**Background**

Vacuum plants that dry, coat and degas need more pumping speed below about 30 mbar than their backing pumps give. They want a Roots vacuum booster pump to stand ahead of the backing pump. The maker is a pump builder with its own machine shop and bought-in castings. It cannot grind gear teeth, and its fitters set clearances by hand.

**Goals**

- Swept displacement of at least 1,750 m³/h at 50 Hz.
- Start together with the backing pump from atmosphere, without control gear. Hold a pressure difference of 35 mbar without loss, and begin to relieve it by 65 mbar.
- No lubricant in the gas space. Gases are air, nitrogen and water vapour.
- Leak rate below 1 × 10⁻³ mbar·l/s.
- Vertical flow from top to bottom. Some customers will lay the pump on its side.
- Works cost below €6,500 with motor, at 400 pumps a year.

**Constraints**

- Inlet and outlet: DN 150 PN 6 flanges (265 mm outside, eight holes on 225 mm). The stand carries the pump by its outlet flange.
- Motor: the customers' stocked IEC 132 flange type, 7.5 kW, 2,890 rpm, 24.8 N·m rated and 57 N·m peak. Flange FF265 (230 mm spigot, four M12 on 265 mm), shaft 38 × 80 mm. The plant supplies 400 V and both cables.
- Room on the stand: 1,350 mm long, 720 mm wide, 550 mm high.
- Mass below 500 kg, the limit of the usual hoist.
- Ambient 5 to 40 °C, continuous duty, no cooling water.
- No turning part within a finger's reach, to ISO 13857.

## Design

**What the gas asks for**

At 2,890 rpm, 1,750 m³/h needs 10.1 litres a turn. I take bores of 204 mm, 135 mm apart and 340 mm long. A two-lobe rotor fills about half of its bore's section, so two rotors sweep about 2 × 16,800 mm² × 339.3 mm = 11.4 litres.

A difference of 50 mbar then costs 5,000 Pa × 0.0114 m³ / 2π = 9.1 N·m. The motor's 24.8 N·m would be used up at about 137 mbar. A start from atmosphere therefore needs a way round the rotors. The gas load across a rotor is small, 5,000 Pa × 0.203 m × 0.339 m = 0.34 kN. Heat and clearance decide more here than strength.

**Laying it out on the stand**

Vertical flow puts the rotors side by side. The motor sits in line with the left one and drives it through a jaw coupling. A belt drive would put the 260 mm motor beside the body. With the relief valve on the other side, that comes to about 890 mm, against the 720 allowed.

The housing is one iron barrel, closed at each end by a bearing plate and a cover. A housing split along the shafts would let the rotors drop in, but its joint would run into the end joints, where a plain O-ring cannot close the corner. With a whole barrel, one O-ring in an oval groove closes each end joint to the outside.

**Relieving the difference without controls**

An outside bypass needs a tee on each flange. With a 120 mm branch, each tee is at least 120 mm long, which takes the 460 mm between flanges to 700 mm. The overflow is therefore cast into the housing: a duct from the outlet runs under the right bore to a 120 mm seat, and on to the inlet.

A spring would shut the valve in any position, but its force rises with lift, just when most gas must pass. A weight presses evenly. Upright, it would lose its closing force once the pump lay on its side, so its axis leans 45 degrees and it keeps the same force in both positions.

The valve weighs 7.6 kg and bears with 7.6 × 9.81 × cos 45° = 53 N. A PEEK block pressed on the guide rod damps flutter, and with the bushes adds about 13 N of friction. Over the mean land diameter of 126 mm, less the 20 mm rod, 66 N is 54 mbar. At its full lift of 32 mm, about 10,500 mm² is open between the seat and the valve's underside, nearly the seat's own 11,310 mm².

**Gaps for a hot rotor**

In vacuum the rotors lose little heat. I assume 140 °C for them and 80 °C for the housing. Double-row ball bearings fix both shafts at the gear end, and roller bearings let them grow toward the motor by about 0.3 mm. The cold end gaps are therefore 0.2 mm at the gears and 0.5 mm at the free end. The tips have 0.28 mm, of which heat takes about 0.09, and the lobes 0.42 mm between them. Seven cast fins and air do the cooling. Iron at 80 °C burns a hand at a short touch, so a hot-surface warning sign, 100 mm wide, is glued to the sloping valve cover, where it is seen from above and from the side. The manual must ask for a barrier where people pass within reach.

**Keeping the lobes in time**

Two gears of 52 teeth, module 2.5, hold the rotors 1:1. We cannot grind teeth, so they are finish-hobbed on the ground bore and then nitrided. The driving gear has a key. With a key in the driven gear too, the keyway errors would go straight into the lobe gap. It is held instead by two taper-ring locking elements under its end screw. The fitter sets the lobes with feelers through the inlet, then tightens that screw. I estimate that the elements hold 195 N·m against the motor's 57, still to be tested.

**Oil on one side, gas on the other**

A splash disc at each end oils the bearings, and at one end the gears too. Toward the gas, each shaft passes a thrower in a drained gutter and then three piston rings, which press on the still bore and not on the turning shaft, as lips would.

Only the driving shaft meets the atmosphere. A canned motor would remove that seal, but it is not the motor that customers stock. Two lip seals run on a hardened 50 mm sleeve at π × 0.05 × 48.2 = 7.6 m/s, with oil at atmospheric pressure between them from a glass oiler. If the inner lip leaks, it draws oil, not air, and the falling level shows it.

A fan on the coupling draws air through the lantern. Its corners reach 94.6 mm from the axis. A slotted sleeve of 212 mm outside diameter keeps fingers 11.4 mm away, behind slots 5.5 mm wide.

**Iron, and few patterns**

The mass limit leaves room for grey iron, and the price aim decides for it. Housing, plates and covers are sand castings with drafted walls, mostly about 11 mm thick. One bearing plate serves both ends, which saves a pattern. The price is that one hole of each pair of oil and air ducts is sealed off. The drive cover and motor lantern are one casting, so one piece aligns seal and motor.

The rotors are ductile iron cast with their shafts, then profiled and ground. Spacers, sleeves and throwers are turned, those that set a gap or hold a gear square having ground faces. Discs and guard are laser-cut, and the rubber valve pad is cut on a die.

We buy the motor with its terminal box, bearings, piston rings, lip seals, O-rings, locking elements, coupling spider, dry bushes, oiler, sight glass, warning sign, plugs and fasteners.

**Building it up**

1. Dowel the drive-end plate to the housing, slide in both rotors on 0.25 mm strips, and close with the second plate.
2. Fit ring sleeves, throwers, bearings and clamps, first at the gear end.
3. Fit the drive end's disc and wear sleeve, then the gears, and time the lobes.
4. Screw on both covers, then fit the seal housing, guard, coupling and motor.
5. Hang the valve on its cover's rod and lower both onto the seat.
6. Fit plugs, glass, oiler and warning sign, fill with oil, test with helium, and wire up.

The dowels are not opposite each other, so no plate or cover goes on upside down.

**Check against the brief**

- Displacement: met, 11.4 litres × 2,890 × 60 = about 1,980 m³/h swept.
- Relief: holding 35 mbar is met by calculation, as without any friction it still holds 39 mbar. Opening by 65 is not shown. With the estimated 13 N of friction it opens at 49 to 60 mbar, depending on where the 120 to 132 mm land seals, but 19 N would make that 65. Friction must be measured, and the damper spring eased if need be.
- Start from atmosphere: open. Up to 0.55 m³/s must go round the rotors, at 52 m/s past the seat. The pressure loss has to be worked out against the motor's 137 mbar. Behaviour at full flow is to be tested.
- Water vapour: undecided. Rust on the bare bores and lobes would narrow the tip gap, so a coating or a drying run must be settled.
- No lubricant in the gas: to be tested. The sumps are evacuated through the piston rings, so throwers, gutters and rings are the whole barrier.
- Leak rate: to be tested with helium.
- On its side: missed in part. With the valve's side uppermost, valve, drain and a second oiler port suit it, but the sight glass then lies midway between the shafts and cannot show the level. Oil must be measured in, and splash lubrication is to be tested. Each cover needs a level glass or plug for this position, at the height that test settles; that makes two more joints to keep tight.
- Cost: not costed. Iron castings, the shared plate and hobbed teeth serve it. Release needs quotes at 400 a year.
- Flanges and motor: met, to the given sizes. Two of the eight holes in each port flange lie over the duct, so they are blind M16 threads and take studs or screws instead of through bolts.
- Room: met upright, 1,225 × 640 × 485 mm in 1,350 × 720 × 550. On its side the pump is 640 mm high, over the stand's 550: do those customers have the height?
- Mass: met by estimate, about 400 kg against 500.
- Carried by the outlet flange: met. Even all 400 kg at the motor's middle, 0.69 m out, would load an M16 bolt with 6 kN of 90 (class 8.8), and the iron neck with 11 MPa of at least 100.
- Continuous duty at 5 to 40 °C without water: to be tested.
- Guarding: met at the coupling, 11.4 mm where slots of this width ask for 10. The motor's cowl covers its own fan, 30 mm behind 9 mm square holes that ask for 25.

The weakest spot is the tip gap. Tolerances at their limits take 0.18 mm of the 0.19 mm left when hot, so a first pump must prove the assumed temperatures. If it runs hotter, the lobes must be cut smaller. Wider gaps would be safer but leak more gas back. The drive-end oil level can be checked only at a plug, with the pump stopped and vented. The motor must come off before the shaft seals can be changed.

**Oil levels lying down**

The model that follows does not have the added level marks. They hold up the release only of pumps to be laid on their side.

design.py (build123d, millimetres) builds the pieces and their assembly, and ends with product, the parts list, where each made piece names the folder of its shop programs. Its other words: bodies: what moves as one, the first standing still; joins: how the copies of a body hold; joints: a tree, each at 0 in the pose drawn; holds_by: the pair that keeps a setting, or hand, or load; stops: copies that meet at the end of a range; couples: gears, screws, belts and cables; order: each copy with the way it comes from, and how far; show: about six seconds of the product at work; stands: false if it is held, hung or bolted down; mounted: what a wall, door or bench holds; yearly: how many are made in a year; spec: the ratings, loads, sizes and flows of such a product; drives: what moves each axis; harnesses: wires and cables with their ends, holds and runs, cut to length; fills: oil, gas, sand, potting or vacuum in a vessel, not drawn; tolerances: datums, sizes and fits that matter, by piece. Part 1 of 4:

FILE: design.py
"""Roots vacuum booster pump, nominally 2050 m3/h at 50 Hz (11.4 litres a turn), vertical flow, with overflow valve and 7.5 kW flange motor."""
from functools import cache
from math import acos, atan, cos, degrees, hypot, pi, radians, sin, tan

from build123d import *


# ---------------------------------------------------------------- main sizes
AXIS_Z = 230                    # rotor axes over the outlet face, and inlet face over the axes
CENTRES = 135
ROTOR_X = CENTRES / 2
BODY_R = 156                    # housing, plates and covers share one oval
HOUSING_HALF = 170
PLATE_T, PLATE_EDGE = 21, 1
COVER_AT = HOUSING_HALF + PLATE_T   # "_AT": along the shafts, from the middle of the housing
WALL = 11
EDGE_R, ROOT_R = 4, 3           # of cast edges and inside corners
EDGE_BREAK = 0.5                # chamfer on the cut edges that a hand meets
RUN_OUT = 0.1                   # a cove ends this far inside the faces that it joins
DRAFT = 1.1                     # degrees, on cast walls that have no taper of their own

# ---------------------------------------------------------------- rotor housing
BORE_R = 102
BARREL_R = 115
HOUSING_EDGE = 1                # cast chamfer round the joint faces, the lifting bosses and the ports; the bores' edges seal, and stay sharp
FINS, FIN_PITCH, FIN_TIP, FIN_ROOT, FIN_ROOT_R, FIN_EDGE_R = 7, 30, 7, 12, 8, 3
BAND_AT = 119                   # the end bands run from here to the joint faces
FIN_ARC, END_FIN_ARC = 154, 178   # beyond them a plain back joins the bands, round the necks
PAD_X, PAD_Z, PAD_SIDE_X, PAD_TOP_SLOPE = 175, 130, 197, 5   # 45 degree pads for optional feet
PAD_CORNERS, PAD_AT = [(-1, 1), (-1, -1), (1, -1)], 123
PAD_MARK_D, PAD_MARK_PITCH, PAD_MARK_L = 4, 30, 3
SIDE_BOSS_D, SIDE_BOSS_L, SIDE_BOSS_AT, SIDE_BOSS_X = 34, 18, 146, (-235, 229)
EYE_BOSS_D, EYE_BOSS_Z = 36, 160
EYE_PLACES = [(82, -147), (-82, -147), (82, 147)]
EYE_TURN = 74
EYE_THREAD_L, FOOT_THREAD_L, FLANGE_THREAD_L, CAP_THREAD_L = 30, 18, 20, 17
# Ports: DN 150 PN 6 to EN 1092-2 (DIN 2501), flat faces
FLANGE_D, FLANGE_T, FLANGE_PCD, FLANGE_HOLE, FLANGE_HOLES, PORT_D = 265, 22, 225, 18, 8, 150
SPARE_HOLE_D = 20
NECK_D, FLANGE_EDGE, FLANGE_ROOT_R = 176, 1, 2.5
RIB_T = 13
RIB = [(80, 146), (168, 146), (117, 216), (80, 216)]
WINDOW_HALF, PLENUM_HALF, PLENUM_Z, PLENUM_R = 60, 136, 145, 12   # opening of each port into the bores
BACK_POCKET_X, BACK_POCKET_HALF = 84, 82   # the backs are cored out from the ports to one wall
GAUGE_Z, GAUGE_SEAT, GAUGE_BOSS_D = 214, 127, 30
# Overflow chest. N runs along the valve's axis and S down its face, both from the middle of the housing.
VALVE_TILT = 45
CHEST_TOP, CHEST_BOTTOM, CHEST_N, CHEST_S = 226, -72, 280, 255
CHEST_COVE, CHEST_CORNER_R = 8, 15
CHEST_PLAN = [(30, 39), (107, 123), (380, 117.5)]
VALVE_S, VALVE_PAD_D, VALVE_PAD_H, VALVE_MOUTH_D = 134, 220, 3, 164
VALVE_N = CHEST_N + VALVE_PAD_H
SEAT_N, SEAT_D, SEAT_LAND, SEAT_RISE = 215, 120, 6, 5
SCREW_BOSS_D, SCREW_BOSS_L = 22, 30
PARTITION_S = (39, 57)          # wall between seat plate and barrel
ROOM_PLAN = [(0, 40), (47, 40), (112, 111), (380, 106)]
ROOM_Z, ROOM_STEP_X = 196, 80   # roof of the overflow's way into the inlet
FLANGE_PAD_T = 42               # of the chest's roof and the duct's floor, from the flange faces: a full wall stays under the blind holes
JACKET_HALF, ROOM_R = 107, 7    # the rooms wrap round the barrel
RETURN_PLAN, RETURN_S, RETURN_R = [(0, 80), (380, 72)], 245, 24   # duct from the outlet to the underside of the seat

# ---------------------------------------------------------------- joint faces
BOLT_R, BOLT_ANGLES, DOWEL_ANGLE = 140, (25, 75), 65
LOWER_DOWEL_ANGLE = 213         # not opposite the upper one, so that no plate or cover goes on upside down
BOLT_THREAD_L, PLATE_THREAD_L, PLATE_SINK_D, PLATE_SINK = 25, 16, 15, 9
DOWEL_D, DOWEL_L, DOWEL_IN, DOWEL_VENT_D = 10, 50, 18, 8
PLATE_DOWEL_D, COVER_DOWEL_D = DOWEL_D + 0.02, DOWEL_D + 0.1   # plates and covers slip over the dowels
DOWEL_FLOAT = 0.25              # each way, in the lower dowel's slot; the pitches of two pieces differ by 0.11 at most
HOUSING_DOWEL_L, COVER_DOWEL_L = DOWEL_IN + 0.5, DOWEL_L - DOWEL_IN - PLATE_T + 0.5
PULLER_D, PULLER_PCD, PULLER_THREAD_L = 8, 96, 14   # threads by which plates and gears are drawn off
MAIN_RING_R, CORD, GROOVE_W, GROOVE_DEPTH = 126.5, 4, 5.2, 3
DUCT_R, DUCT_ANGLE, DUCT_D, DUCT_RING_D = 114.5, 45, 7, 9   # the upper duct evens the sumps' pressure
OIL_DUCT_R, OIL_DUCT_ANGLE, OIL_DUCT_D, OIL_DUCT_RING_D = 113, 55, 12, 13   # the lower one halves a difference in their levels in 4 minutes, cold
DUCT_CORD, DUCT_RECESS, DUCT_BEAD_D = 2, 1.5, OIL_DUCT_D + 2 * WALL

# ---------------------------------------------------------------- covers (z from the joint face)
COVER_FLANGE_T, BOLT_SEAT_Z, BOLT_SEAT_D = 20, 18, 20
COVER_MOUTH_R = 120
NOTCH_R, NOTCH_WALL, LIP_R = 17, 9, 6
TOP_NOTCH = [(79, 175), (86, 117), (121, 117), (152, 175)]
SHALLOW_NOTCH = [(74, 175), (85, 119), (120, 119), (172, 175)]
DOWEL_NOTCH = [(79, 175), (83, 117), (123, 104), (200, 158)]
SIDE_NOTCH = [(199, 135), (174, 43), (245, 27), (245, 135)]
GEAR_COVER_L, GEAR_COVER_END_R, GEAR_COVER_EDGE_R = 150, 143, 22
GEAR_COVER_TAPER = degrees(atan((BODY_R - GEAR_COVER_END_R) / GEAR_COVER_L))
NOTCH_INSET = 4.5               # long flutes begin this much smaller, and open out with their draft
FILL_ANGLE, FILL_Z, SIDE_PLUG_Z, DRAIN_Z = 135, 32, 22, 42
PLUG_BOSS_D, SIDE_PLUG_R = 32, 158
OIL_LEVEL = -73
DRIVE_COVER_L, SUMP_EDGE_R = 81, 8
LANTERN_L, LANTERN_END_R, LANTERN_BLEND, SUMP_INSET = 311, 150, 9, 0.3
LANTERN_TAPER = degrees(atan((BODY_R - LANTERN_END_R) / LANTERN_L))
LANTERN_ROOM_R, LANTERN_RING_T, LANTERN_BORE, MOTOR_SEAT_L, MOTOR_LEAD_IN = 137, 24, 214, 5, 1   # a wall of 13.5
FACE_PLUG = (170, -8)
LEVEL_PLUG, LEVEL_PLUG_Z, LEVEL_PLUG_ANGLE = (-181, OIL_LEVEL + 7), 45, 165   # square to the wall of the lower left flute; oil spills from it at the level
SEAL_ROOM_R, SEAL_ROOM_Z, SEAL_WALL_Z, SEAL_BOSS_D, SEAL_BOSS_L = 138, (92, 126), 134, 136, 24   # 1.6 litres of oil round the shaft seals
DISH_R, DISH_Z = 96, 77
OILER_Z = 116
OILER_D, OILER_GLASS_Z, OILER_LID_Z, OILER_LID_H, OILER_NUT_H, OILER_STEM_D, OILER_FLATS = 62, 32, 82, 9, 7, 10, 19
OILER_FLAP_D, OILER_FLAP_X = 18, -20
OILER_LIP, OILER_GLASS_T, OILER_WAY_D, OILER_FILL_D, OILER_VENT_D = 3, 3, 5, 10, 1.5
VENT_Z, VENT_W, VENT_POST_R = 148.5, 22, 126
SUNK_POST, SUNK_POST_R = (132, 140), 149   # the long vent runs on over it
VENTS = [(4, 26), (34, 56), (64, 86), (97, 172)]   # degrees, above and below
INTAKE_Z, INTAKE_W, INTAKE_L, NOTCH_INTAKE_L, INTAKE_R = 260, 17, 56, 44, 5
INTAKES = [0, 52, 106, 156, -156, -106, -52]   # degrees
MOTOR_AT = COVER_AT + LANTERN_L
ARROW_PLATE, ARROW_T, ARROW_R = (32, 11), 0.8, BODY_R - PLATE_T / 2 * tan(radians(DRAFT))

# ---------------------------------------------------------------- rotors and what they carry
# Cold gaps. Rotors at 140 C in a housing at 80 C take 0.13 between the lobes, 0.09 at the tips and 0.3 at the free end.
LOBE_GAP, TIP_GAP = 0.42, 0.28
ROLLING_TIP_R = BORE_R - TIP_GAP + LOBE_GAP / 2   # of lobes that would touch
LOBE_X = (ROLLING_TIP_R ** 2 - ROTOR_X ** 2) / (2 * (ROLLING_TIP_R - ROTOR_X * cos(pi / 4)))
END_GAP_GEAR, END_GAP_DRIVE = 0.2, 0.5
GROWTH = END_GAP_DRIVE - END_GAP_GEAR
ROTOR_POSE = 135
LOBE_CORE_D, LOBE_CORE_X = 50, 61
JOURNAL_D, JOURNAL_AT, STUB_D = 45, 245, 38
GROUND_JOURNAL_D = JOURNAL_D + 0.01   # the middle of k6: the bearings are pressed on
GROUND_STUB_D = STUB_D - 0.02         # within g6: gears, wear sleeve and hub slide on
RELIEF, RELIEF_W, RELIEF_R = 0.3, 3, 0.8   # grinding reliefs after DIN 509 E
SHAFT_THREAD_L, CENTRE_HOLE_D = 28, 15
LOBE_ZS = (END_GAP_GEAR - HOUSING_HALF, HOUSING_HALF - END_GAP_DRIVE)
SLIP = 0.04
KEY_W, KEY_H, KEY_DEPTH, HUB_KEY_DEPTH = 10, 8, 5, 3.3   # DIN 6885
KEY_L, MOTOR_KEY_L, KEY_EDGE, KEYWAY_R = 32, 70, 0.6, 0.4
RING_BORE, RING_WALL, RING_T, RING_ZS = 62, 2.5, 2, (2, 6, 10)
RING_GROOVE_D, RING_PLAY, RING_LEAD_IN = 56.5, 0.04, 6   # the lead-in opens to R 34.5; a ring with a free gap of 7 to 8 hangs out to R 33.7 at most
THROWER_AT, THROWER_D, THROWER_T, CATCH_D = 190, 74, 2, 78
RING_SLEEVE_L = THROWER_AT - HOUSING_HALF + END_GAP_GEAR
SHOULDER_D = 54
BEARING_AT, BEARING_D, BEARING_LAND_D, BEARING_EDGE, BEARING_PLAY, CAGE_T = 202, 85, 73, 1, 0.1, 2.5
BALL_BEARING_W, BALL_LAND_D, BALLS, BALL_D, BALL_PCD, BALL_ROWS = 30.2, 57.8, 12, 11, 65, 14   # 3209, ISO 15
ROLLER_BEARING_W, ROLLER_RACE_D, ROLLERS, ROLLER_D, ROLLER_L = 23, 54.5, 14, 11, 15             # NU 2209, ISO 15
FIELD_R, FIELD_Z, PLATE_RIB_T, PLATE_RIB_Z = 106, 17, 10, 46   # the bearing plate's cast middle and its ribs
GUTTER_D, GUTTER_Z, GUTTER_DRAIN_Z = 102, (12, 27), 22   # cored; it catches what the thrower flings off
DRIP_LIP_D, DRIP_LIP_Z = 74, 19   # leads the oil on the gutter's wall round the piston rings' bore
CLAMP_D, CLAMP_T, CLAMP_PCD, CLAMP_GAP, CLAMP_THREAD_L = 122, 6, 102, 0.3, 12
BOSS_D, BOSS_AT = 120, BEARING_AT + BALL_BEARING_W - CLAMP_GAP
GEAR_AT, GEAR_W, GEAR_HUB, GEAR_HUB_D, GEAR_HUB_R = 248, 32, 8, 64, 1
LOCK_D, LOCK_L, LOCK_RING_L, LOCK_SLOPE, LOCK_SLIT, LOCKS = 44, 7, 6, 0.3, 1, 2   # taper-ring locking elements 38 x 44, which hold the driven gear
LOCK_SEAT_L, THRUST_RING_L = 18, 7
MODULE, TEETH, PRESSURE_ANGLE, BACKLASH = 2.5, 52, 20, 0.2   # heat, run-out and centre distance take up to 0.16 of the backlash
HELIX = degrees(acos(MODULE * TEETH / CENTRES))
GEAR_TWIST = degrees(GEAR_W * tan(radians(HELIX)) / ROTOR_X)
GEAR_END_AT = GEAR_AT + GEAR_W + GEAR_HUB
DISC_D, DISC_T, DISC_COLLAR_L = 176, 2, 8
WASHER_T, WASHER_BORE, HUB_WASHER_D, DRAW = 10, 13, 44, 1.5   # DRAW: each shaft ends at least this far short of its washer
SEAL_D, SEAL_OD, SEAL_W = 50, 72, 7       # seats to DIN 3760
CIRCLIP_D, CIRCLIP_T, CIRCLIP_W, CIRCLIP_GROOVE_W, CIRCLIP_EDGE = 75, 2.5, 6.4, 2.65, 4.5   # DIN 472
BACKING_T, BACKING_BORE = 2, 52
CARTRIDGE_D, CARTRIDGE_L, CARTRIDGE_FLANGE_D, CARTRIDGE_FLANGE_T, CARTRIDGE_PCD, CARTRIDGE_BORE = 98, 59, 130, 8, 114, 64
NOSE_D, NOSE_ZS = 90, (-24, -18)   # the seal housing steps down, so that its inner O-ring passes the outer wall untouched
CARTRIDGE_AT = COVER_AT + SEAL_WALL_Z
CARTRIDGE_RING_ZS, CARTRIDGE_CORD, SEAL_SEAT, CARTRIDGE_THREAD_L, CARTRIDGE_LEAD_IN = (-51, -10), 3, 11, 14, 3
CARTRIDGE_GLAND, CARTRIDGE_GROOVE_W, OIL_HOLE_D, OIL_HOLE_Z = 2.3, 4, 14, -32
CARTRIDGE_GROOVES = [(d - 2 * CARTRIDGE_GLAND, z) for d, z in zip((NOSE_D, CARTRIDGE_D), CARTRIDGE_RING_ZS)]   # root diameter and station
BACKING_Z = CIRCLIP_EDGE + CIRCLIP_GROOVE_W - CARTRIDGE_L
INNER_SEAT_Z = BACKING_Z + BACKING_T + SEAL_W
SLEEVE_CORD, SLEEVE_RECESS_D, SLEEVE_RECESS = 2.5, 42, 3.5
HUB_D, HUB_L, HUB_GAP, JAWS, JAW_H, JAW_ANGLE, JAW_BORE, SPIDER_T, SPIDER_BORE = 95, 50, 26, 4, 23, 22, 56, 20, 46
FAN_R, FAN_HUB_R, FAN_T, FAN_BLADES, FAN_ARM, FAN_BLADE_R, FAN_BLADE_H, FAN_PCD = 92, 54, 3, 8, 22, 60, 24, 72
FAN_ROOT_R = (FAN_BLADE_R - FAN_HUB_R) / 2   # of the arms' roots, and of the bend relief between hub and blade
FAN_THREAD_L, SET_SCREW = 12, 8
GUARD_D, GUARD_T, GUARD_SEAT, GUARD_SLOTS, GUARD_SLOT_W, GUARD_SLOT_L = 212, 1.5, 3, 72, 5.5, 36
GUARD_FOOT_T, GUARD_FOOT_BORE, GUARD_PCD, GUARD_THREAD_L = 3, 164, 184, 12

# ---------------------------------------------------------------- overflow valve (z from the cover's joint face)
CAP_FLANGE_D, CAP_FLANGE_T, CAP_PCD, CAP_SINK_D, CAP_SINK = VALVE_PAD_D, 14, 198, 14, 8
CAP_ROOT_D, CAP_TOP_D, CAP_H = 171, 168, 73
CAP_ROOM_D, CAP_ROOM_H, CAP_SPIGOT, CAP_BOSS_D, CAP_RING_D = 150, 63, 9, 44, 170
SEAT_Z = SEAT_N - VALVE_N
PAD_T, PAD_BORE, PAD_SQUEEZE = 4, 96, 0.6
BUFFER_T, BUFFER_BORE = 8, 19
WEIGHT_D, WEIGHT_H, VALVE_LIFT = 140, 60, 32   # 7.6 kg at 45 degrees and 13 N of friction: it lifts at 53 mbar
WEIGHT_Z = SEAT_Z + PAD_T
PAD_STEP = PAD_T - PAD_SQUEEZE
STOP_Z = WEIGHT_Z + WEIGHT_H + VALVE_LIFT + BUFFER_T
PAD_PLATE_D, PAD_PLATE_T, PAD_PCD, PAD_THREAD_L = 112, 4, 70, 14
ROD_D, ROD_L, ROD_THREAD_L, BUSH_D, BUSH_L = 20, 128, 16, 23, 20
ROD_CLIP_Z, ROD_CLIP_T, ROD_CLIP_W, ROD_GROOVE_D, ROD_GROOVE_W = -113, 1.2, 2.6, 19, 1.3   # DIN 471
ROD_RELIEF_D, ROD_RELIEF_L, ROD_FLATS, ROD_FLAT_L = 9.4, 3.5, 17, 10
DAMPER_D, DAMPER_L, DAMPER_SCREW_L, DAMPER_THREAD_L, DAMPER_SEAT_D = 10, 12, 16, 19, 20
SPRING_D, SPRING_WIRE, SPRING_COILS, SPRING_FREE_L, DAMPER_SPRING_L = 9, 1.2, 8, 25, 19   # it presses with 29 N
DAMPER_SEAT_R = ROD_D / 2 + DAMPER_L + DAMPER_SPRING_L + DAMPER_SCREW_L

# ---------------------------------------------------------------- motor: IEC 132S, B5 (z from the flange face)
MOTOR_FLANGE_D, MOTOR_FLANGE_T, MOTOR_PCD, MOTOR_SPIGOT_D, MOTOR_SPIGOT_L, MOTOR_SHAFT_L = 300, 12, 265, 230, 4, 80
MOTOR_SEAT_D, MOTOR_HUB_BORE = MOTOR_SPIGOT_D + SLIP, STUB_D + SLIP   # G7 for the j6 spigot, F7 for the k6 shaft
MOTOR_HOLE_D, MOTOR_RECESS_D, MOTOR_FLANGE_EDGE, SHIELD_SEAM = 14.5, 200, 2, 1.5
MOTOR_L, FRAME_R, FRAME_Z = 373, 104, (76, 238)
MOTOR_FINS, MOTOR_FIN_PITCH, MOTOR_FIN_T, MOTOR_FIN_R, MOTOR_FIN_END_R = 17, 8.5, 3, 130, 12   # on each of four sides
SHIELD_R, SHIELD_CREASE_Z, REAR_SHIELD_Z = (96, 102), 50, (278, 293)
SHIELD_RIBS = [(0, 130, 40, 14), (90, 134, 64, 6), (270, 134, 64, 6)]   # angle, radius at the flange, end, thickness
LUG_R, LUG_D, LUGS, LUG_BOLT_FLATS, LUG_BOLT_H = 114, 26, [(52, 34), (222, 16)], 13, 6   # start and length
SHOULDER_X, SHOULDER_Y, SHOULDER_Z, SHOULDER_SIZE = 98, 71, 160, (28, 112)
SOCKET_D, SOCKET_L, SOCKET_KEY_W, PLATE_PIN_X, PLATE_PIN_ZS = 17, 14, 4, 106, (112, 132, 188)
FRAME_EARTH, FRAME_EARTH_D = (-47, 118, 216), 12
COWL_R, COWL_Z, COWL_END_R, COWL_T, COWL_EDGE_R = 130, (242, 336), 95, 1.5, 12
COWL_SEAT_W, COWL_SEAT_L, COWL_SCREW_Z = 14, 28, 255
GRILLE_PITCH, GRILLE_HOLE, GRILLE_R = 12, 9, (25, 82)
MOTOR_JOURNAL_R, CAGE_R, CORE_Z, WINDING_R, WINDING_Z, AIR_GAP = 20, 62.5, (86, 218), 88, (35, 263), 0.5
BOX_W, BOX_R, BOX_Z, BOX_FLOOR, BOX_TOP, BOX_SLOPE, BOX_NECK = 132, 12, 135, 131, 167, 8, 114   # its rim rises toward the glands
BOX_WALL, BOX_THREAD_L = 4, 14
LID_H, LID_RIM, LID_CROWN, LID_LEDGE, LID_SCREW_PITCH, LID_NOTCH_R = 29, 6, 5, 4, 104, 9
GLAND_Y, POWER_GLAND_Z, SENSOR_GLAND_Z = 154, 111, 158
POWER_CABLE_D, SENSOR_CABLE_D = 14, 9   # H07BN4-F 4 G 2.5, and 2 x 1 screened
POWER_GLAND_D, SENSOR_GLAND_D, GLAND_PITCH, GLAND_THREAD_L, GLAND_L, GLAND_HEX_T, GLAND_FLUTES = 32, 25, 1.5, 8, 34, 5, 12   # EN 62444
STUD_L, STUD_IN, MOTOR_WASHER_T = 55, 18, 1.6
LID_WASHER_T = 0.6              # DIN 6797 J

# ---------------------------------------------------------------- in the terminal box (z from its floor, x toward the glands)
BOARD_SIZE, BOARD_H, BOARD_FOOT_T, BOARD_SINK_D = (44, 70), 12, 6, 10.5
BARRIER_L, BARRIER_T, BARRIER_H = 10, 2, 6
STUD_PITCH, STUD_H, STUD_COLLAR_D, STUD_COLLAR_T, STUD_FOOT_FLATS, STUD_FOOT_L = 24, 17, 10, 1.5, 7, 5
LINK_W, LINK_T, CABLE_LUG_T = 11, 1.5, 0.8
NUT_FLATS, NUT_H = {5: 8, 6: 10}, {5: 4.7, 6: 5.2}   # ISO 4032
M5_WASHER_D, M5_WASHER_BORE, TERMINAL_WASHER_T = 10, 5.3, 1   # ISO 7089
SPRING_WASHER_D, SPRING_WASHER_BORE, SPRING_WASHER_T = {5: 10, 6: 12}, {5: 5.1, 6: 6.1}, {5: 1, 6: 1.2}   # NF E 25-511 Z
EARTH_STUD, EARTH_COLLAR_H, EARTH_STUD_H, EARTH_THREAD_L = (14, 47), 8, 10, 9
LEAD_WAY_X, LEAD_WAY_Y, LEAD_WAY_W, LEAD_WAY_L = 36, 20, 12, 30   # each lead comes up beside its stud, with the length to lift its lug off
LEAD_D, SENSOR_LEAD_D, GROMMET_L, GROMMET_LIP = 3, 2.6, 6, 2
SENSOR_BLOCK, SENSOR_BLOCK_L, SENSOR_BLOCK_W, SENSOR_BLOCK_H, SENSOR_THREAD_L = (6, -50), 18, 21, 14, 9
SENSOR_WAY_X, SENSOR_WAY_D, CHEEK_T, CHEEK_PLAY = -32, 8, 2, 0.3
POLE_PITCH, POLE_Z, POLE_D, POLE_L, POLE_BORE = 12, 7, 5, 14, 2.8
POLE_SCREW_D, POLE_SCREW_H, POLE_SCREW_PITCH, POLE_SLOT_W, POLE_WELL_D = 4, 5.5, 8, 0.7, 4.5
GLAND_GRIP_Z, SHEATH_IN = 18, 3   # a gland grips under its dome nut, and the sheath ends this far past its thread

# ---------------------------------------------------------------- wiring (places as in the terminal box)
LINE_AMPS, PHASE_AMPS, SENSOR_AMPS = 14.5, 8.4, 0.002
GROMMET_GRIP_Z = (GROMMET_LIP - GROMMET_L) / 2
LEAD_UNDER_L, LEAD_OVER_L, LEAD_Z = 29, 43, 15    # free lengths under and over the grommet, and the height at which a lead turns to its stud
SLEEVE_END, SLEEVE_L, SENSOR_TAIL_L = (SENSOR_WAY_X + 10, SENSOR_BLOCK[1], 11), 19, 20
# Each terminal's net and colour. The winding's leads are coloured by their phase, and stand in the order of the studs.
WINDING_LEADS = {"U1": ("L1", "brown"), "V1": ("L2", "black"), "W1": ("L3", "grey"), "W2": ("L1", "grey"), "U2": ("L2", "brown"), "V2": ("L3", "black")}
SENSOR_LEADS = {"TP1": ("PTC1", "blue"), "TP2": ("PTC2", "black")}    # DIN 44082, 155 C
POWER_CORES = {"U1": ("L1", "brown"), "V1": ("L2", "black"), "W1": ("L3", "grey"), "PE": ("PE", "green-yellow")}
SENSOR_CORES = {"TP1": ("PTC1", "white"), "TP2": ("PTC2", "brown")}
# Each core's free length from the sheath, and the corners round which it is bent. The earth core lies in a loop, and so is the last to tear off.
CORE_WAYS = {"U1": (35, [(50, 24, 23), (39, 24, 31), (28, 24, 24)]),
             "V1": (46, [(43, 24, 22), (33, 0, 24)]),
             "W1": (67, [(46, 24, 23), (42, 0, 33), (34, -24, 24)]),
             "PE": (118, [(44, 24, 23), (34, 58, 27), (-14, 58, 27), (-14, 47, 10)]),
             "TP1": (52, [(46, -23, 23), (35, -44, 7)]),
             "TP2": (61, [(48, -23, 23), (34, -56, 7)])}

# ---------------------------------------------------------------- stations along the shafts
MOTOR_HUB_AT = MOTOR_AT - MOTOR_SHAFT_L
PUMP_HUB_AT = MOTOR_HUB_AT - HUB_GAP - HUB_L
GEAR_KEY_AT = (GEAR_AT + GEAR_END_AT) / 2
LOCK_AT = GEAR_END_AT - LOCK_SEAT_L
THRUST_RING_AT = LOCK_AT + LOCKS * LOCK_L
HUB_KEY_AT = PUMP_HUB_AT + HUB_L / 2
WEAR_SLEEVE_L = PUMP_HUB_AT - GEAR_AT - DISC_T
ROLLER_END_AT = BEARING_AT + ROLLER_BEARING_W
BALL_END_AT = BEARING_AT + BALL_BEARING_W
CLAMP_SPIGOT = BALL_END_AT - ROLLER_END_AT
GUARD_Z = SEAL_WALL_Z + GUARD_FOOT_T
GUARD_L, GUARD_ROWS = LANTERN_L - MOTOR_SEAT_L - GUARD_Z - 1, (4, INTAKE_Z - GUARD_Z - GUARD_SLOT_L / 2)
DRIVING_ENDS = (DRAW - GEAR_END_AT - DISC_T - DISC_COLLAR_L, PUMP_HUB_AT + HUB_L - DRAW)   # it runs on through the splash disc
DRIVEN_ENDS = (DRAW - GEAR_END_AT, ROLLER_END_AT - DRAW)
DRIVING_KEYS = [-GEAR_KEY_AT, HUB_KEY_AT]

# ---------------------------------------------------------------- threads and plugs
PITCH = {3: 0.5, 5: 0.8, 6: 1, 8: 1.25, 12: 1.75, 16: 2}
TAP_DRILL = {5: 4.2, 6: 5, 8: 6.8, 12: 10.2, 16: 14}
CLEAR = {3: 3.4, 5: 5.5, 6: 6.6, 8: 9, 12: 13.5}
PLUG_D, PLUG_PITCH, PLUG_L, PLUG_HEAD_D, PLUG_HEAD_T, PLUG_SPOT_D = 16, 1.5, 12, 21, 3, 25   # DIN 908
PLUG_SEAL_D, PLUG_SEAL_T, PLUG_SINK, PLUG_THREAD_L = 20, 1.5, 2.5, 24   # ring DIN 7603 A
GLASS_D, GLASS_SPOT_D, GLASS_SEAL_D, GLASS_SEAL_T = 33, 50, 39, 2   # sight glass M33 x 1.5
GLASS_L, GLASS_FLATS, GLASS_HEAD_T, PANE_D, PANE_T, PANE_Z = 10, 41, 9, 28, 4, 3
EYE_BOLT_L, EYE_COLLAR_D, EYE_D, EYE_WIRE, EYE_Z = 27, 35, 49, 14, 32   # DIN 580 M16
SIGN_R, SIGN_T, SIGN_FIELD_R, SIGN_FIELD_T = 58, 0.5, 47, 0.3   # warning sign: a triangle with sides of 100
LEAD_IN = 1.5                   # length of the 30 degree chamfer at a bore's mouth
UP = (Align.CENTER, Align.CENTER, Align.MIN)
DOWN = (Align.CENTER, Align.CENTER, Align.MAX)


# ================================================================ places
def at(z):
    return Pos(0, 0, z)


def polar(r, angle, x=0):
    return x + r * cos(radians(angle)), r * sin(radians(angle))


def slant(n, s):
    """x and z of a point given along and across the valve's axis."""
    c, k = cos(radians(VALVE_TILT)), sin(radians(VALVE_TILT))
    return n * k + s * c, n * c - s * k


def on_face(n, z):
    """The point at height z on a plane square to the valve's axis."""
    return (n - z * cos(radians(VALVE_TILT))) / sin(radians(VALVE_TILT)), z


def on_flank(s, z):
    """The point at height z on a plane along the valve's axis."""
    return (s + z * sin(radians(VALVE_TILT))) / cos(radians(VALVE_TILT)), z


def circle_of(d, n=4, start=45):
    return [Pos(*polar(d / 2, start + k * 360 / n)) for k in range(n)]


def radial(x, r, angle, z):
    """A seat on a round wall about (x, 0), its z pointing outward."""
    return Pos(*polar(r, angle, x), z) * Rot(0, 0, angle) * Rot(0, 90, 0)


def lean(length, angle=DRAFT):
    return length * tan(radians(angle))


def lantern_r(z):
    return BODY_R + (LANTERN_END_R - BODY_R) * z / LANTERN_L


def gear_cover_r(z):
    return BODY_R + (GEAR_COVER_END_R - BODY_R) * z / GEAR_COVER_L


def flipped(points, sx, sy):
    return [(sx * x, sy * y) for x, y in points][::sx * sy]


QUARTERS = [(1, 1), (-1, 1), (-1, -1), (1, -1)]
BOLTS = [p for q in QUARTERS for p in flipped([polar(BOLT_R, a, ROTOR_X) for a in BOLT_ANGLES], *q)]
DOWELS = [polar(BOLT_R, DOWEL_ANGLE, ROTOR_X), polar(BOLT_R, LOWER_DOWEL_ANGLE, -ROTOR_X)]
DOWEL_SLOT = Plane(DOWELS[1], Vector(DOWELS[0]) - Vector(DOWELS[1])).location    # its x points to the upper dowel
DOWEL_SLOT_ENDS = [DOWEL_SLOT * Pos(side * DOWEL_FLOAT, 0) for side in (1, -1)]
DUCTS = [p for q in QUARTERS[:2] for p in flipped([polar(DUCT_R, DUCT_ANGLE, ROTOR_X)], *q)]
OIL_DUCTS = [p for q in QUARTERS[2:] for p in flipped([polar(OIL_DUCT_R, OIL_DUCT_ANGLE, ROTOR_X)], *q)]
PLATE_SCREWS = [(ROTOR_X + BOLT_R, 0), (0, BOLT_R), (-ROTOR_X - BOLT_R, 0), (0, -BOLT_R)]
AXES = [(-ROTOR_X, 0), (ROTOR_X, 0)]
PLATE_PULLER_HOLES = [(sx * ROTOR_X, sy * BOLT_R) for sx, sy in QUARTERS]
GEAR_PULLER_HOLES = [at(GEAR_W) * place for place in circle_of(PULLER_PCD, 2, 90)]
GUTTER_DRAINS = [Pos(*polar(CLAMP_PCD / 2, angle)) for angle in (180, 270, 360)]    # the side ones vent, or drain a pump that lies on its side
GEAR_FLUTES = [(flipped(notch, *q), NOTCH_INSET) for notch in (SHALLOW_NOTCH, SIDE_NOTCH) for q in QUARTERS]
DRIVE_FLUTES = [(flipped(notch, *q), NOTCH_INSET if q[0] < 0 else 0) for q in QUARTERS for notch in (DOWEL_NOTCH if q == (1, 1) else TOP_NOTCH, SIDE_NOTCH)]
FLIP = Rot(180, 0, 0)
TO_MOTOR, TO_GEARS = Rot(90, 0, 0), Rot(0, 0, 180) * Rot(90, 0, 0)
ON_CHEST = Pos(slant(VALVE_N, VALVE_S)[0], 0, slant(VALVE_N, VALVE_S)[1]) * Rot(0, VALVE_TILT, 0)
GAUGE_PORTS = [Rot(0, angle, 0) * Pos(0, -GAUGE_SEAT, GAUGE_Z) * TO_MOTOR for angle in (0, 180)]
GAUGE_MOUTHS = [port * at(FLANGE_D / 2 - GAUGE_SEAT) for port in GAUGE_PORTS]    # where their spot faces cut into the flanges' rims
JOINT_FACES = [TO_MOTOR * at(HOUSING_HALF), TO_GEARS * at(HOUSING_HALF)]
DUCT_MOUTHS = [face * Pos(*p) for face in JOINT_FACES for p in DUCTS]    # one plate serves both ends, so one hole of each pair is sealed off
OIL_DUCT_MOUTHS = [face * Pos(*p) for face in JOINT_FACES for p in OIL_DUCTS]
PORT_FACES = [at(AXIS_Z), FLIP * at(AXIS_Z)]
PORT_BOLTS = circle_of(FLANGE_PCD, FLANGE_HOLES, -180 / FLANGE_HOLES)
SPARE_HOLE = Pos(-FLANGE_PCD / 2, 0, AXIS_Z)
SIDE_BOSSES = [Pos(x, y) * Rot(0, 90 if x > 0 else -90, 0) for x in SIDE_BOSS_X for y in (-SIDE_BOSS_AT, SIDE_BOSS_AT)]
EYE_SEATS = [Pos(x, y, EYE_BOSS_Z) for x, y in EYE_PLACES]
PAD_FACES = [[Pos(sx * PAD_X, sy * SIDE_BOSS_AT, sz * PAD_Z) * Rot(0, sx * (90 - 45 * sz), 0) for sy in (-1, 1)] for sx, sz in PAD_CORNERS]
PAD_MARKS = [pad * Pos(side * PAD_MARK_PITCH / 2, 0) for pad in PAD_FACES[0] for side in (-1, 1)]
GEAR_COVER_PLUGS = [radial(-ROTOR_X, gear_cover_r(FILL_Z) - PLUG_SINK, FILL_ANGLE, FILL_Z),    # filler
                    radial(ROTOR_X, SIDE_PLUG_R, 0, SIDE_PLUG_Z),                              # drain for horizontal flow
                    radial(0, gear_cover_r(DRAIN_Z) - PLUG_SINK, 270, DRAIN_Z)]                # drain
DRIVE_COVER_PLUGS = [Pos(*FACE_PLUG, DRIVE_COVER_L - PLUG_SINK),                               # sump filler
                     Pos(*LEVEL_PLUG) * radial(0, 0, LEVEL_PLUG_ANGLE, LEVEL_PLUG_Z),          # sump level
                     radial(0, lantern_r(DRAIN_Z) - PLUG_SINK, 270, DRAIN_Z),                  # sump drain
                     radial(-ROTOR_X, lantern_r(OILER_Z) - PLUG_SINK, 0, OILER_Z),             # the oiler's port for horizontal flow
                     radial(-ROTOR_X, lantern_r(OILER_Z) - PLUG_SINK, 270, OILER_Z)]           # seal oil drain
OILER_PORT = radial(-ROTOR_X, lantern_r(OILER_Z) - PLUG_SINK, 90, OILER_Z)
GLASS_PORT = Pos(0, OIL_LEVEL, GEAR_COVER_L - GLASS_SEAL_T)
BALL_TRACKS = [at((BALL_BEARING_W + side * BALL_ROWS) / 2) for side in (-1, 1)]
JACKING_HOLES = circle_of(CARTRIDGE_PCD, 2, 0)
OIL_HOLES = [radial(0, NOSE_D / 2, angle, OIL_HOLE_Z) for angle in range(0, 360, 90)]


# ================================================================ sketches and hole forms
def outline(points, plane=Plane.XY, r=0):
    """A closed outline on a plane, its corners rounded by r."""
    area = sum(a[0] * b[1] - a[1] * b[0] for a, b in zip(points, [*points[1:], points[0]]))
    with BuildSketch(plane) as sketch:
        Polygon(*(points if area > 0 else points[::-1]), align=None)
        if r:
            fillet(sketch.vertices(), r)
    return sketch.sketch


def section(points):
    """Half the section of a round piece, as (radius, z)."""
    return outline(points, Plane.XZ)


def plan(points, r=0):
    """An outline seen from above, from its half on +y."""
    return outline(points + flipped(points, 1, -1), r=r)


def oval(r, plane=Plane.XY):
    with BuildSketch(plane) as sketch:
        SlotCenterToCenter(CENTRES, 2 * r)
    return sketch.sketch


def annulus(outer, inner, z=0):
    with BuildSketch(Plane.XY.offset(z)) as sketch:
        Circle(outer / 2)
        Circle(inner / 2, mode=Mode.SUBTRACT)
    return sketch.sketch


def drafted(sketch, height, angle=DRAFT):
    """A level sketch drawn up by a height, or down, narrowing by the angle."""
    base = Plane.XY.offset(sketch.face().center().Z)
    with BuildPart() as prism:
        extrude(sketch, height, dir=(0, 0, 1))
        draft(prism.faces().filter_by(Axis.Z, reverse=True), base, angle if height > 0 else -angle)
    return prism.part


def flutes(shapes, end, wall=0):
    """The flutes that give the key room at a cover's screws; with a wall, what stands round them in the rooms."""
    with BuildPart() as part:
        for points, inset in shapes:
            rim = outline(points, r=NOTCH_R).wire()
            add(drafted(Face(rim if wall == inset else rim.offset_2d(wall - inset)), end + 1, -DRAFT))
        if not wall:
            split(bisect_by=Plane.XY.offset(COVER_FLANGE_T))
            fillet(part.edges().group_by(Axis.Z)[0], ROOT_R)
    return part.part


def sharp_edges(body):
    faces = {}
    for face in body.faces():
        for edge in face.edges():
            faces.setdefault(edge, []).append(face)
    return [edge for edge, pair in faces.items() if len(pair) == 2 and pair[0].normal_at(edge @ 0.5).dot(pair[1].normal_at(edge @ 0.5)) < 0.99]


def rims(body, places):
    """The outer edges of a body's flat faces, each in the plane of a place and nearest to it."""
    flats = body.faces().filter_by(GeomType.PLANE)
    level_with = lambda plane: flats.filter_by(plane).filter_by(lambda f: abs(plane.to_local_coords(f.center()).Z) < 1e-3)
    return [edge for place in places for edge in level_with(Plane(place)).sort_by_distance(place.position)[0].outer_wire().edges()]


@cache
def edge_break(d, size=EDGE_BREAK):
    """The chamfer at the mouth of a hole, down from z = 0."""
    with BuildPart() as mouth:
        Cone(d / 2 - size, d / 2 + size, 2 * size, align=DOWN)
    return mouth.part


@cache
def boss(d, height, angle=8):
    """A cast boss with a rounded edge, widening down from z = 0."""
    with BuildPart() as part:
        Cone(d / 2 + lean(height, angle), d / 2, height, align=DOWN)
        fillet(part.edges().sort_by(Axis.Z)[-1], 2)
    return part.part


def with_roots(body, features, r, mode=Mode.ADD):
    """A body with ribs or bosses on it, or a cored room with them in it; their roots are rounded by r."""
    with BuildPart() as whole:
        add(body)
        add(features, mode=mode)
        fillet(new_edges(body, *features, combined=whole.part), r)
    return whole.part


def inner_boss(port, d=PLUG_BOSS_D - 2, depth=PLUG_L, height=WALL):
    """The boss that lengthens a port's thread inside a cored room"""
    return port * at(-depth) * FLIP * boss(d, height)


def cove(d, r):
    """The fillet between a round wall of diameter d and a ceiling at z = 0."""
    wall, top = d / 2 - RUN_OUT, RUN_OUT
    with BuildPart() as part:
        with BuildSketch(Plane.XZ):
            add(outline([(0, 1), (wall + r, 1), (wall + r, top - r), (0, top - r)]))
            with Locations((wall + r, top - r)):
                Circle(r, mode=Mode.SUBTRACT)
        revolve(axis=Axis.Z)
    return part.part


def fluted_room(plain_room, walls):
    """A cored room with the walls of the flutes standing in it, and all its corners rounded"""
    with BuildPart() as room:
        add(plain_room)
        add(walls, mode=Mode.SUBTRACT)
        fillet([edge for edge in sharp_edges(room.part) if edge.bounding_box().size.Z > 1], EDGE_R + 1)
        fillet(sharp_edges(room.part), ROOT_R)
    return room.part


def sump_room(r, end, angle, shapes):
    """The oil room of a cover, and its mouth in the flange"""
    with BuildPart() as room:
        extrude(oval(COVER_MOUTH_R), COVER_FLANGE_T)
        add(flutes(shapes, end, NOTCH_WALL + EDGE_R), mode=Mode.SUBTRACT)
        fillet([edge for edge in sharp_edges(room.part) if edge.bounding_box().size.Z > 1], NOTCH_R)
        add(fluted_room(drafted(oval(r, Plane.XY.offset(COVER_FLANGE_T)), end - COVER_FLANGE_T, angle), flutes(shapes, end, NOTCH_WALL)))
    return room.part


def lantern_room(r, start, end):
    """A cored room about the lantern's axis"""
    with BuildPart() as room:
        with Locations((-ROTOR_X, 0, start)):
            Cone(r + lean(end - start), r, end - start, align=UP)
    return fluted_room(room.part, flutes([flute for flute in DRIVE_FLUTES if flute[1]], end, NOTCH_WALL))


def chest_room(points, widths, barrel_r=BARREL_R, within=None):
    """A cored room from its outline across the housing and its plan, outside the barrel and with all its corners rounded"""
    with BuildSketch() as across:
        add(outline(points))
        if within:
            add(oval(BODY_R - WALL) + outline(within), mode=Mode.INTERSECT)
        add(oval(barrel_r), mode=Mode.SUBTRACT)
        fillet(across.vertices().filter_by(lambda v: v.X > PORT_D / 2), ROOM_R)
    with BuildPart() as room:
        extrude(Plane.XZ * across.sketch, BAND_AT, both=True)
        extrude(plan(widths), AXIS_Z, both=True, mode=Mode.INTERSECT)
        if corners := room.edges().filter_by(Axis.Z).filter_by(lambda e: e.center().X > PORT_D / 2):
            fillet(corners, ROOM_R)
        fillet([edge for edge in sharp_edges(room.part) if edge.bounding_box().max.X > WINDOW_HALF], EDGE_R)
    return room.part


def sectors(outer, inner, angle, count, start, z):
    """Evenly spaced ring sectors: jaws and the legs of the spider."""
    with BuildSketch(Plane.XY.offset(z)) as sketch:
        with PolarLocations(0, count, start):
            Polygon((inner / 4, -inner / 4 * tan(radians(angle / 2))), polar(outer, -angle / 2), polar(outer, angle / 2),
                    (inner / 4, inner / 4 * tan(radians(angle / 2))), align=None)
        Circle(outer / 2, mode=Mode.INTERSECT)
        Circle(inner / 2, mode=Mode.SUBTRACT)
    return sketch.sketch


def keyed_bore(length, d=STUB_D):
    """A hub's bore with a lead-in at each end, and its keyway toward +x."""
    r = d / 2
    with BuildPart() as bore:
        revolve(section([(0, 0), (r + 1, 0), (r, 1), (r, length - 1), (r + 1, length), (0, length)]), Axis.Z)
        with BuildSketch():
            RectangleRounded(STUB_D / 2 + HUB_KEY_DEPTH, KEY_W, KEYWAY_R, align=(Align.MIN, Align.CENTER))
        extrude(amount=length)
    return bore.part


def dowel_seats(d):
    """A round hole for the upper dowel, and for the lower one a slot in line with it."""
    with BuildSketch() as seats:
        with Locations(DOWELS[0]):
            Circle(d / 2)
        with Locations(DOWEL_SLOT):
            SlotCenterToCenter(2 * DOWEL_FLOAT, d)
    return seats.sketch


def key_seat(z, length):
    """A key's outline on the floor of its keyway, which faces +x."""
    with BuildSketch(Plane.YZ.offset(STUB_D / 2 - KEY_DEPTH)) as sketch:
        with Locations((0, z)):
            SlotOverall(length, KEY_W, rotation=90)
    return sketch.sketch


@cache
def drilled(d, depth):
    """A blind hole with the drill's point, down from z = 0."""
    with BuildPart() as hole:
        revolve(section([(0, 0), (d / 2, 0), (d / 2, -depth), (0, -depth - 0.3 * d)]), Axis.Z)
    return hole.part


@cache
def tapped(d, depth):
    """A blind tapped hole, drilled three pitches deeper than its thread."""
    with BuildPart() as hole:
        add(drilled(TAP_DRILL[d], depth + 3 * PITCH[d]))
        Cylinder(d / 2, depth, align=DOWN)
    return hole.part


@cache
def plug_port(depth=PLUG_THREAD_L):
    """Spot face and thread M16 x 1.5."""
    with BuildPart() as hole:
        Cylinder(PLUG_SPOT_D / 2, 2 * PLUG_HEAD_T, align=UP)
        Cylinder(PLUG_D / 2, depth, align=DOWN)
    return hole.part

# ================================================================ castings
def fin_gaps():
    """What is hollowed between the cooling fins, down to the barrel."""
    axis, over = Axis((-ROTOR_X, 0, 0), (0, 1, 0)), 2 * BODY_R - BARREL_R
    taper = (FIN_ROOT - FIN_TIP) / 2
    with BuildSketch() as gaps:
        add(plan([(BARREL_R, BAND_AT - taper), (over, BAND_AT + taper)]))
        with GridLocations(0, FIN_PITCH, 1, FINS):
            add(plan([(BARREL_R, FIN_ROOT / 2), (over, FIN_TIP / 2 - taper)]), mode=Mode.SUBTRACT)
    with BuildPart() as part:
        for k, gap in enumerate(gaps.faces().sort_by(Axis.Y)):
            arc = END_FIN_ARC if k in (0, FINS) else FIN_ARC
            revolve(Pos(-ROTOR_X, 0) * gap.rotate(Axis.Y, 180 - arc / 2), axis, arc)
        with BuildSketch(Plane.XZ):    # a drafted bead carries the oil duct from fin to fin
            with Locations(Pos(*OIL_DUCTS[0]) * Rot(0, 0, -8) * Pos(DUCT_BEAD_D, 0)):
                SlotCenterToCenter(2 * DUCT_BEAD_D, DUCT_BEAD_D)
        extrude(amount=HOUSING_HALF, both=True, mode=Mode.SUBTRACT)
        fillet(ShapeList(sharp_edges(part.part)).filter_by(Axis.Y).filter_by(lambda e: e.center().X < OIL_DUCTS[0][0]), WALL)
        fillet([edge for edge in sharp_edges(part.part) if hypot(edge.center().X + ROTOR_X, edge.center().Z) < over - 1], FIN_ROOT_R)
    return part.part


def overflow_chest():
    inner_x, heel = CHEST_PLAN[0][0], on_flank(CHEST_S, CHEST_BOTTOM)
    with BuildPart() as chest:
        extrude(outline([(inner_x, CHEST_TOP), on_face(CHEST_N, CHEST_TOP), slant(CHEST_N, CHEST_S), heel, (inner_x, CHEST_BOTTOM - lean(heel[0] - inner_x))],
                        Plane.XZ), HOUSING_HALF, both=True)
        extrude(plan(CHEST_PLAN), AXIS_Z, both=True, mode=Mode.INTERSECT)
        fillet(chest.edges().filter_by(Axis.Z).group_by(Axis.X)[-1], CHEST_CORNER_R)
        fillet([edge for edge in sharp_edges(chest.part) if edge.center().X > inner_x + 1], EDGE_R)
    return chest.part


def return_duct():
    with BuildPart() as duct:
        extrude(outline([(0, 0), (0, -CHEST_TOP), on_flank(RETURN_S, -CHEST_TOP), on_flank(RETURN_S, 0)], Plane.XZ), HOUSING_HALF, both=True)
        extrude(plan(RETURN_PLAN), AXIS_Z, both=True, mode=Mode.INTERSECT)
        fillet(duct.edges().filter_by(lambda e: e.center().X > 1 and 1 - CHEST_TOP < e.center().Z < -1), RETURN_R)
        fillet(duct.edges().group_by(Axis.Z)[0].filter_by(lambda e: e.center().X > 1), EDGE_R)
    return duct.part


def band_outline(corners):
    """The oval of the end bands, with a pad at each of the corners."""
    foot, face = polar(BODY_R, 90 - PAD_TOP_SLOPE, ROTOR_X), PAD_X + PAD_Z
    run = (face - sum(foot)) / (1 - tan(radians(PAD_TOP_SLOPE)))
    pad = [(ROTOR_X, 0), (PAD_SIDE_X + lean(face - PAD_SIDE_X), 0), (PAD_SIDE_X, face - PAD_SIDE_X), (foot[0] + run, face - foot[0] - run), foot]
    with BuildSketch() as band:
        add(oval(BODY_R))
        for corner in corners:
            add(outline(flipped(pad, *corner)))
        fillet(band.vertices().filter_by(lambda v: abs(v.X) > foot[0] + 1), ROOT_R + 2)
    return Plane.XZ * band.sketch


def duct_side_pads():
    """The two lower pads beside the return duct; their roots run out just inside the bands."""
    root, over = BODY_R - RUN_OUT, 2 * BODY_R
    with BuildPart() as pads:
        extrude(band_outline(PAD_CORNERS[2:]), HOUSING_HALF, both=True)
        split(bisect_by=Plane.YZ.offset(ROTOR_X))
        gap = plan([(root, PAD_AT), (over, PAD_AT + lean(over))], EDGE_R)
        revolve(Pos(ROTOR_X, 0) * gap.rotate(Axis.Y, 180), Axis((ROTOR_X, 0, 0), (0, 1, 0)), mode=Mode.SUBTRACT)
        flanks = pads.faces().filter_by(GeomType.CONE).edges()
        fillet([edge for edge in sharp_edges(pads.part) if edge in flanks], FIN_EDGE_R)
    return pads.part


def neck_rib():
    with BuildPart() as rib:
        extrude(outline(RIB, Plane.YZ), RIB_T / 2, both=True)
        fillet(rib.edges().filter_by(Axis.X, reverse=True).group_by(Axis.Y)[-1], EDGE_R)
    return rib.part


def eye_boss():
    with BuildPart() as part:
        Cone(EYE_BOSS_D / 2 + lean(WALL, 10), EYE_BOSS_D / 2, WALL, align=DOWN)
    return part.part


def port_flange():
    with BuildPart() as flange:
        Cylinder(FLANGE_D / 2, FLANGE_T, rotation=(0, 0, 180), align=DOWN)
        fillet(flange.edges().sort_by(Axis.Z)[0], EDGE_R)
        chamfer(flange.edges().sort_by(Axis.Z)[-1], FLANGE_EDGE)
    return flange.part


@cache
def housing_body():
    """The outside of the rotor housing."""
    ribs = [way * turn * neck_rib() for way in (Pos(), FLIP) for turn in PolarLocations(0, 2)]
    bosses = [seat * boss(SIDE_BOSS_D, SIDE_BOSS_L) for seat in SIDE_BOSSES] + [seat * eye_boss() for seat in EYE_SEATS]
    gauge_bosses = [port * at(PLUG_SINK) * Rot(0, 0, 90) * boss(GAUGE_BOSS_D, GAUGE_SEAT - PORT_D / 2, DRAFT) for port in GAUGE_PORTS]
    flanges = [face * port_flange() for face in PORT_FACES]
    with BuildPart() as body:
        # end bands with their pads, and the fins between them
        extrude(oval(BODY_R, Plane.XZ), HOUSING_HALF, both=True)
        for side in (1, -1):
            extrude(Pos(0, side * HOUSING_HALF) * band_outline(PAD_CORNERS[:2]), HOUSING_HALF - BAND_AT + FIN_ROOT_R, dir=(0, -side, 0))
        add(fin_gaps(), mode=Mode.SUBTRACT)
        fillet([edge for edge in sharp_edges(body.part) if abs(edge.center().Y) < SIDE_BOSS_AT], FIN_EDGE_R)
        # both necks, and the overflow's way between them
        add(overflow_chest())
        add(return_duct())
        Cylinder(NECK_D / 2, 2 * AXIS_Z + 2 * WALL)
        fillet([edge for edge in sharp_edges(body.part) if abs(edge.center().Y) < SIDE_BOSS_AT and abs(edge.center().Z) < AXIS_Z], CHEST_COVE)
        # ribs, bosses and flanges
        add(with_roots(body.part, ribs + bosses, ROOT_R), mode=Mode.REPLACE)
        add(with_roots(body.part, gauge_bosses, ROOT_R), mode=Mode.REPLACE)
        with Locations(*PORT_FACES):
            Cylinder(FLANGE_D / 2, WALL, align=UP, mode=Mode.SUBTRACT)
        add(with_roots(body.part, flanges, FLANGE_ROOT_R), mode=Mode.REPLACE)
        add(duct_side_pads())
        with Locations(ON_CHEST):
            Cone(VALVE_PAD_D / 2 + 1.5 * VALVE_PAD_H, VALVE_PAD_D / 2, VALVE_PAD_H, align=DOWN)
        chamfer(rims(body.part, JOINT_FACES + EYE_SEATS), HOUSING_EDGE)
    return body.part


def back_pockets():
    """What is cored out between the barrel and the two backs, up to the ends of the fins"""
    with BuildSketch() as across:
        add(oval(BODY_R - WALL))
        add(oval(BARREL_R), mode=Mode.SUBTRACT)
        Rectangle(BACK_POCKET_X, 2 * BODY_R, align=(Align.MAX, Align.CENTER), mode=Mode.INTERSECT)
    with BuildPart() as pockets:
        extrude(Plane.XZ * across.sketch, BACK_POCKET_HALF, both=True)
        fillet(sharp_edges(pockets.part), ROOM_R)
    return pockets.part


@cache
def housing_rooms():
    """The cored ways: both ports, the room over the valve seat (inlet side) and that under it (outlet side)"""
    roof, face, flank = AXIS_Z - FLANGE_PAD_T, CHEST_N - WALL, CHEST_S - WALL    # the roof stays thick up to the chest's face, where it is fed
    over, floor, sole = SEAT_N - SEAT_RISE, CHEST_BOTTOM + WALL, -roof
    under, jacket = over - WALL, [(0, JACKET_HALF), (CHEST_PLAN[-1][0], JACKET_HALF)]
    with BuildPart() as port:
        with Locations(at(BARREL_R + 2)):
            Cylinder(PORT_D / 2, AXIS_Z - BARREL_R - 2, align=UP)
        fillet(port.edges().sort_by(Axis.Z)[0], ROOM_R)
    with BuildPart() as plenum:
        Box(2 * WINDOW_HALF, 2 * PLENUM_HALF, 2 * PLENUM_Z)
        fillet(plenum.edges(), PLENUM_R)
    over_seat = chest_room([(0, 0), (0, ROOM_Z), (ROOM_STEP_X, ROOM_Z), (ROOM_STEP_X + ROOM_Z - roof, roof), on_face(face, roof), slant(face, flank),
                            slant(over, flank), slant(over, PARTITION_S[0]), slant(ROTOR_X, PARTITION_S[0])], ROOM_PLAN)
    bosses = [inner_boss(ON_CHEST * place, SCREW_BOSS_D, SCREW_BOSS_L, SCREW_BOSS_L) for place in circle_of(CAP_PCD)]    # keep the cover's screw holes blind
    with BuildPart() as rooms:
        add(with_roots(over_seat, bosses, ROOT_R, Mode.SUBTRACT))
        add(chest_room([(0, 0), slant(ROTOR_X, PARTITION_S[1]), slant(under, PARTITION_S[1]), slant(under, flank), on_flank(flank, sole), (0, sole)],
                       jacket, within=[(ROTOR_X, floor), (2 * AXIS_Z, floor), (2 * AXIS_Z, AXIS_Z), (ROTOR_X, AXIS_Z)]))
        add(chest_room([(0, 0), (ROTOR_X, floor / 2), on_flank(RETURN_S - WALL, floor / 2), on_flank(RETURN_S - WALL, sole), (0, sole)],
                       [(x, y - WALL - EDGE_R) for x, y in RETURN_PLAN], BARREL_R + WALL))
        with Locations(ON_CHEST * at(SEAT_Z)):
            Cone(SEAT_D / 2 + SEAT_LAND + 1.5 * SEAT_RISE, SEAT_D / 2 + SEAT_LAND, SEAT_RISE, align=DOWN, mode=Mode.SUBTRACT)
        add(plenum.part)
        add(back_pockets())
        with Locations(Pos(), FLIP):
            add(port.part)
    return rooms.part
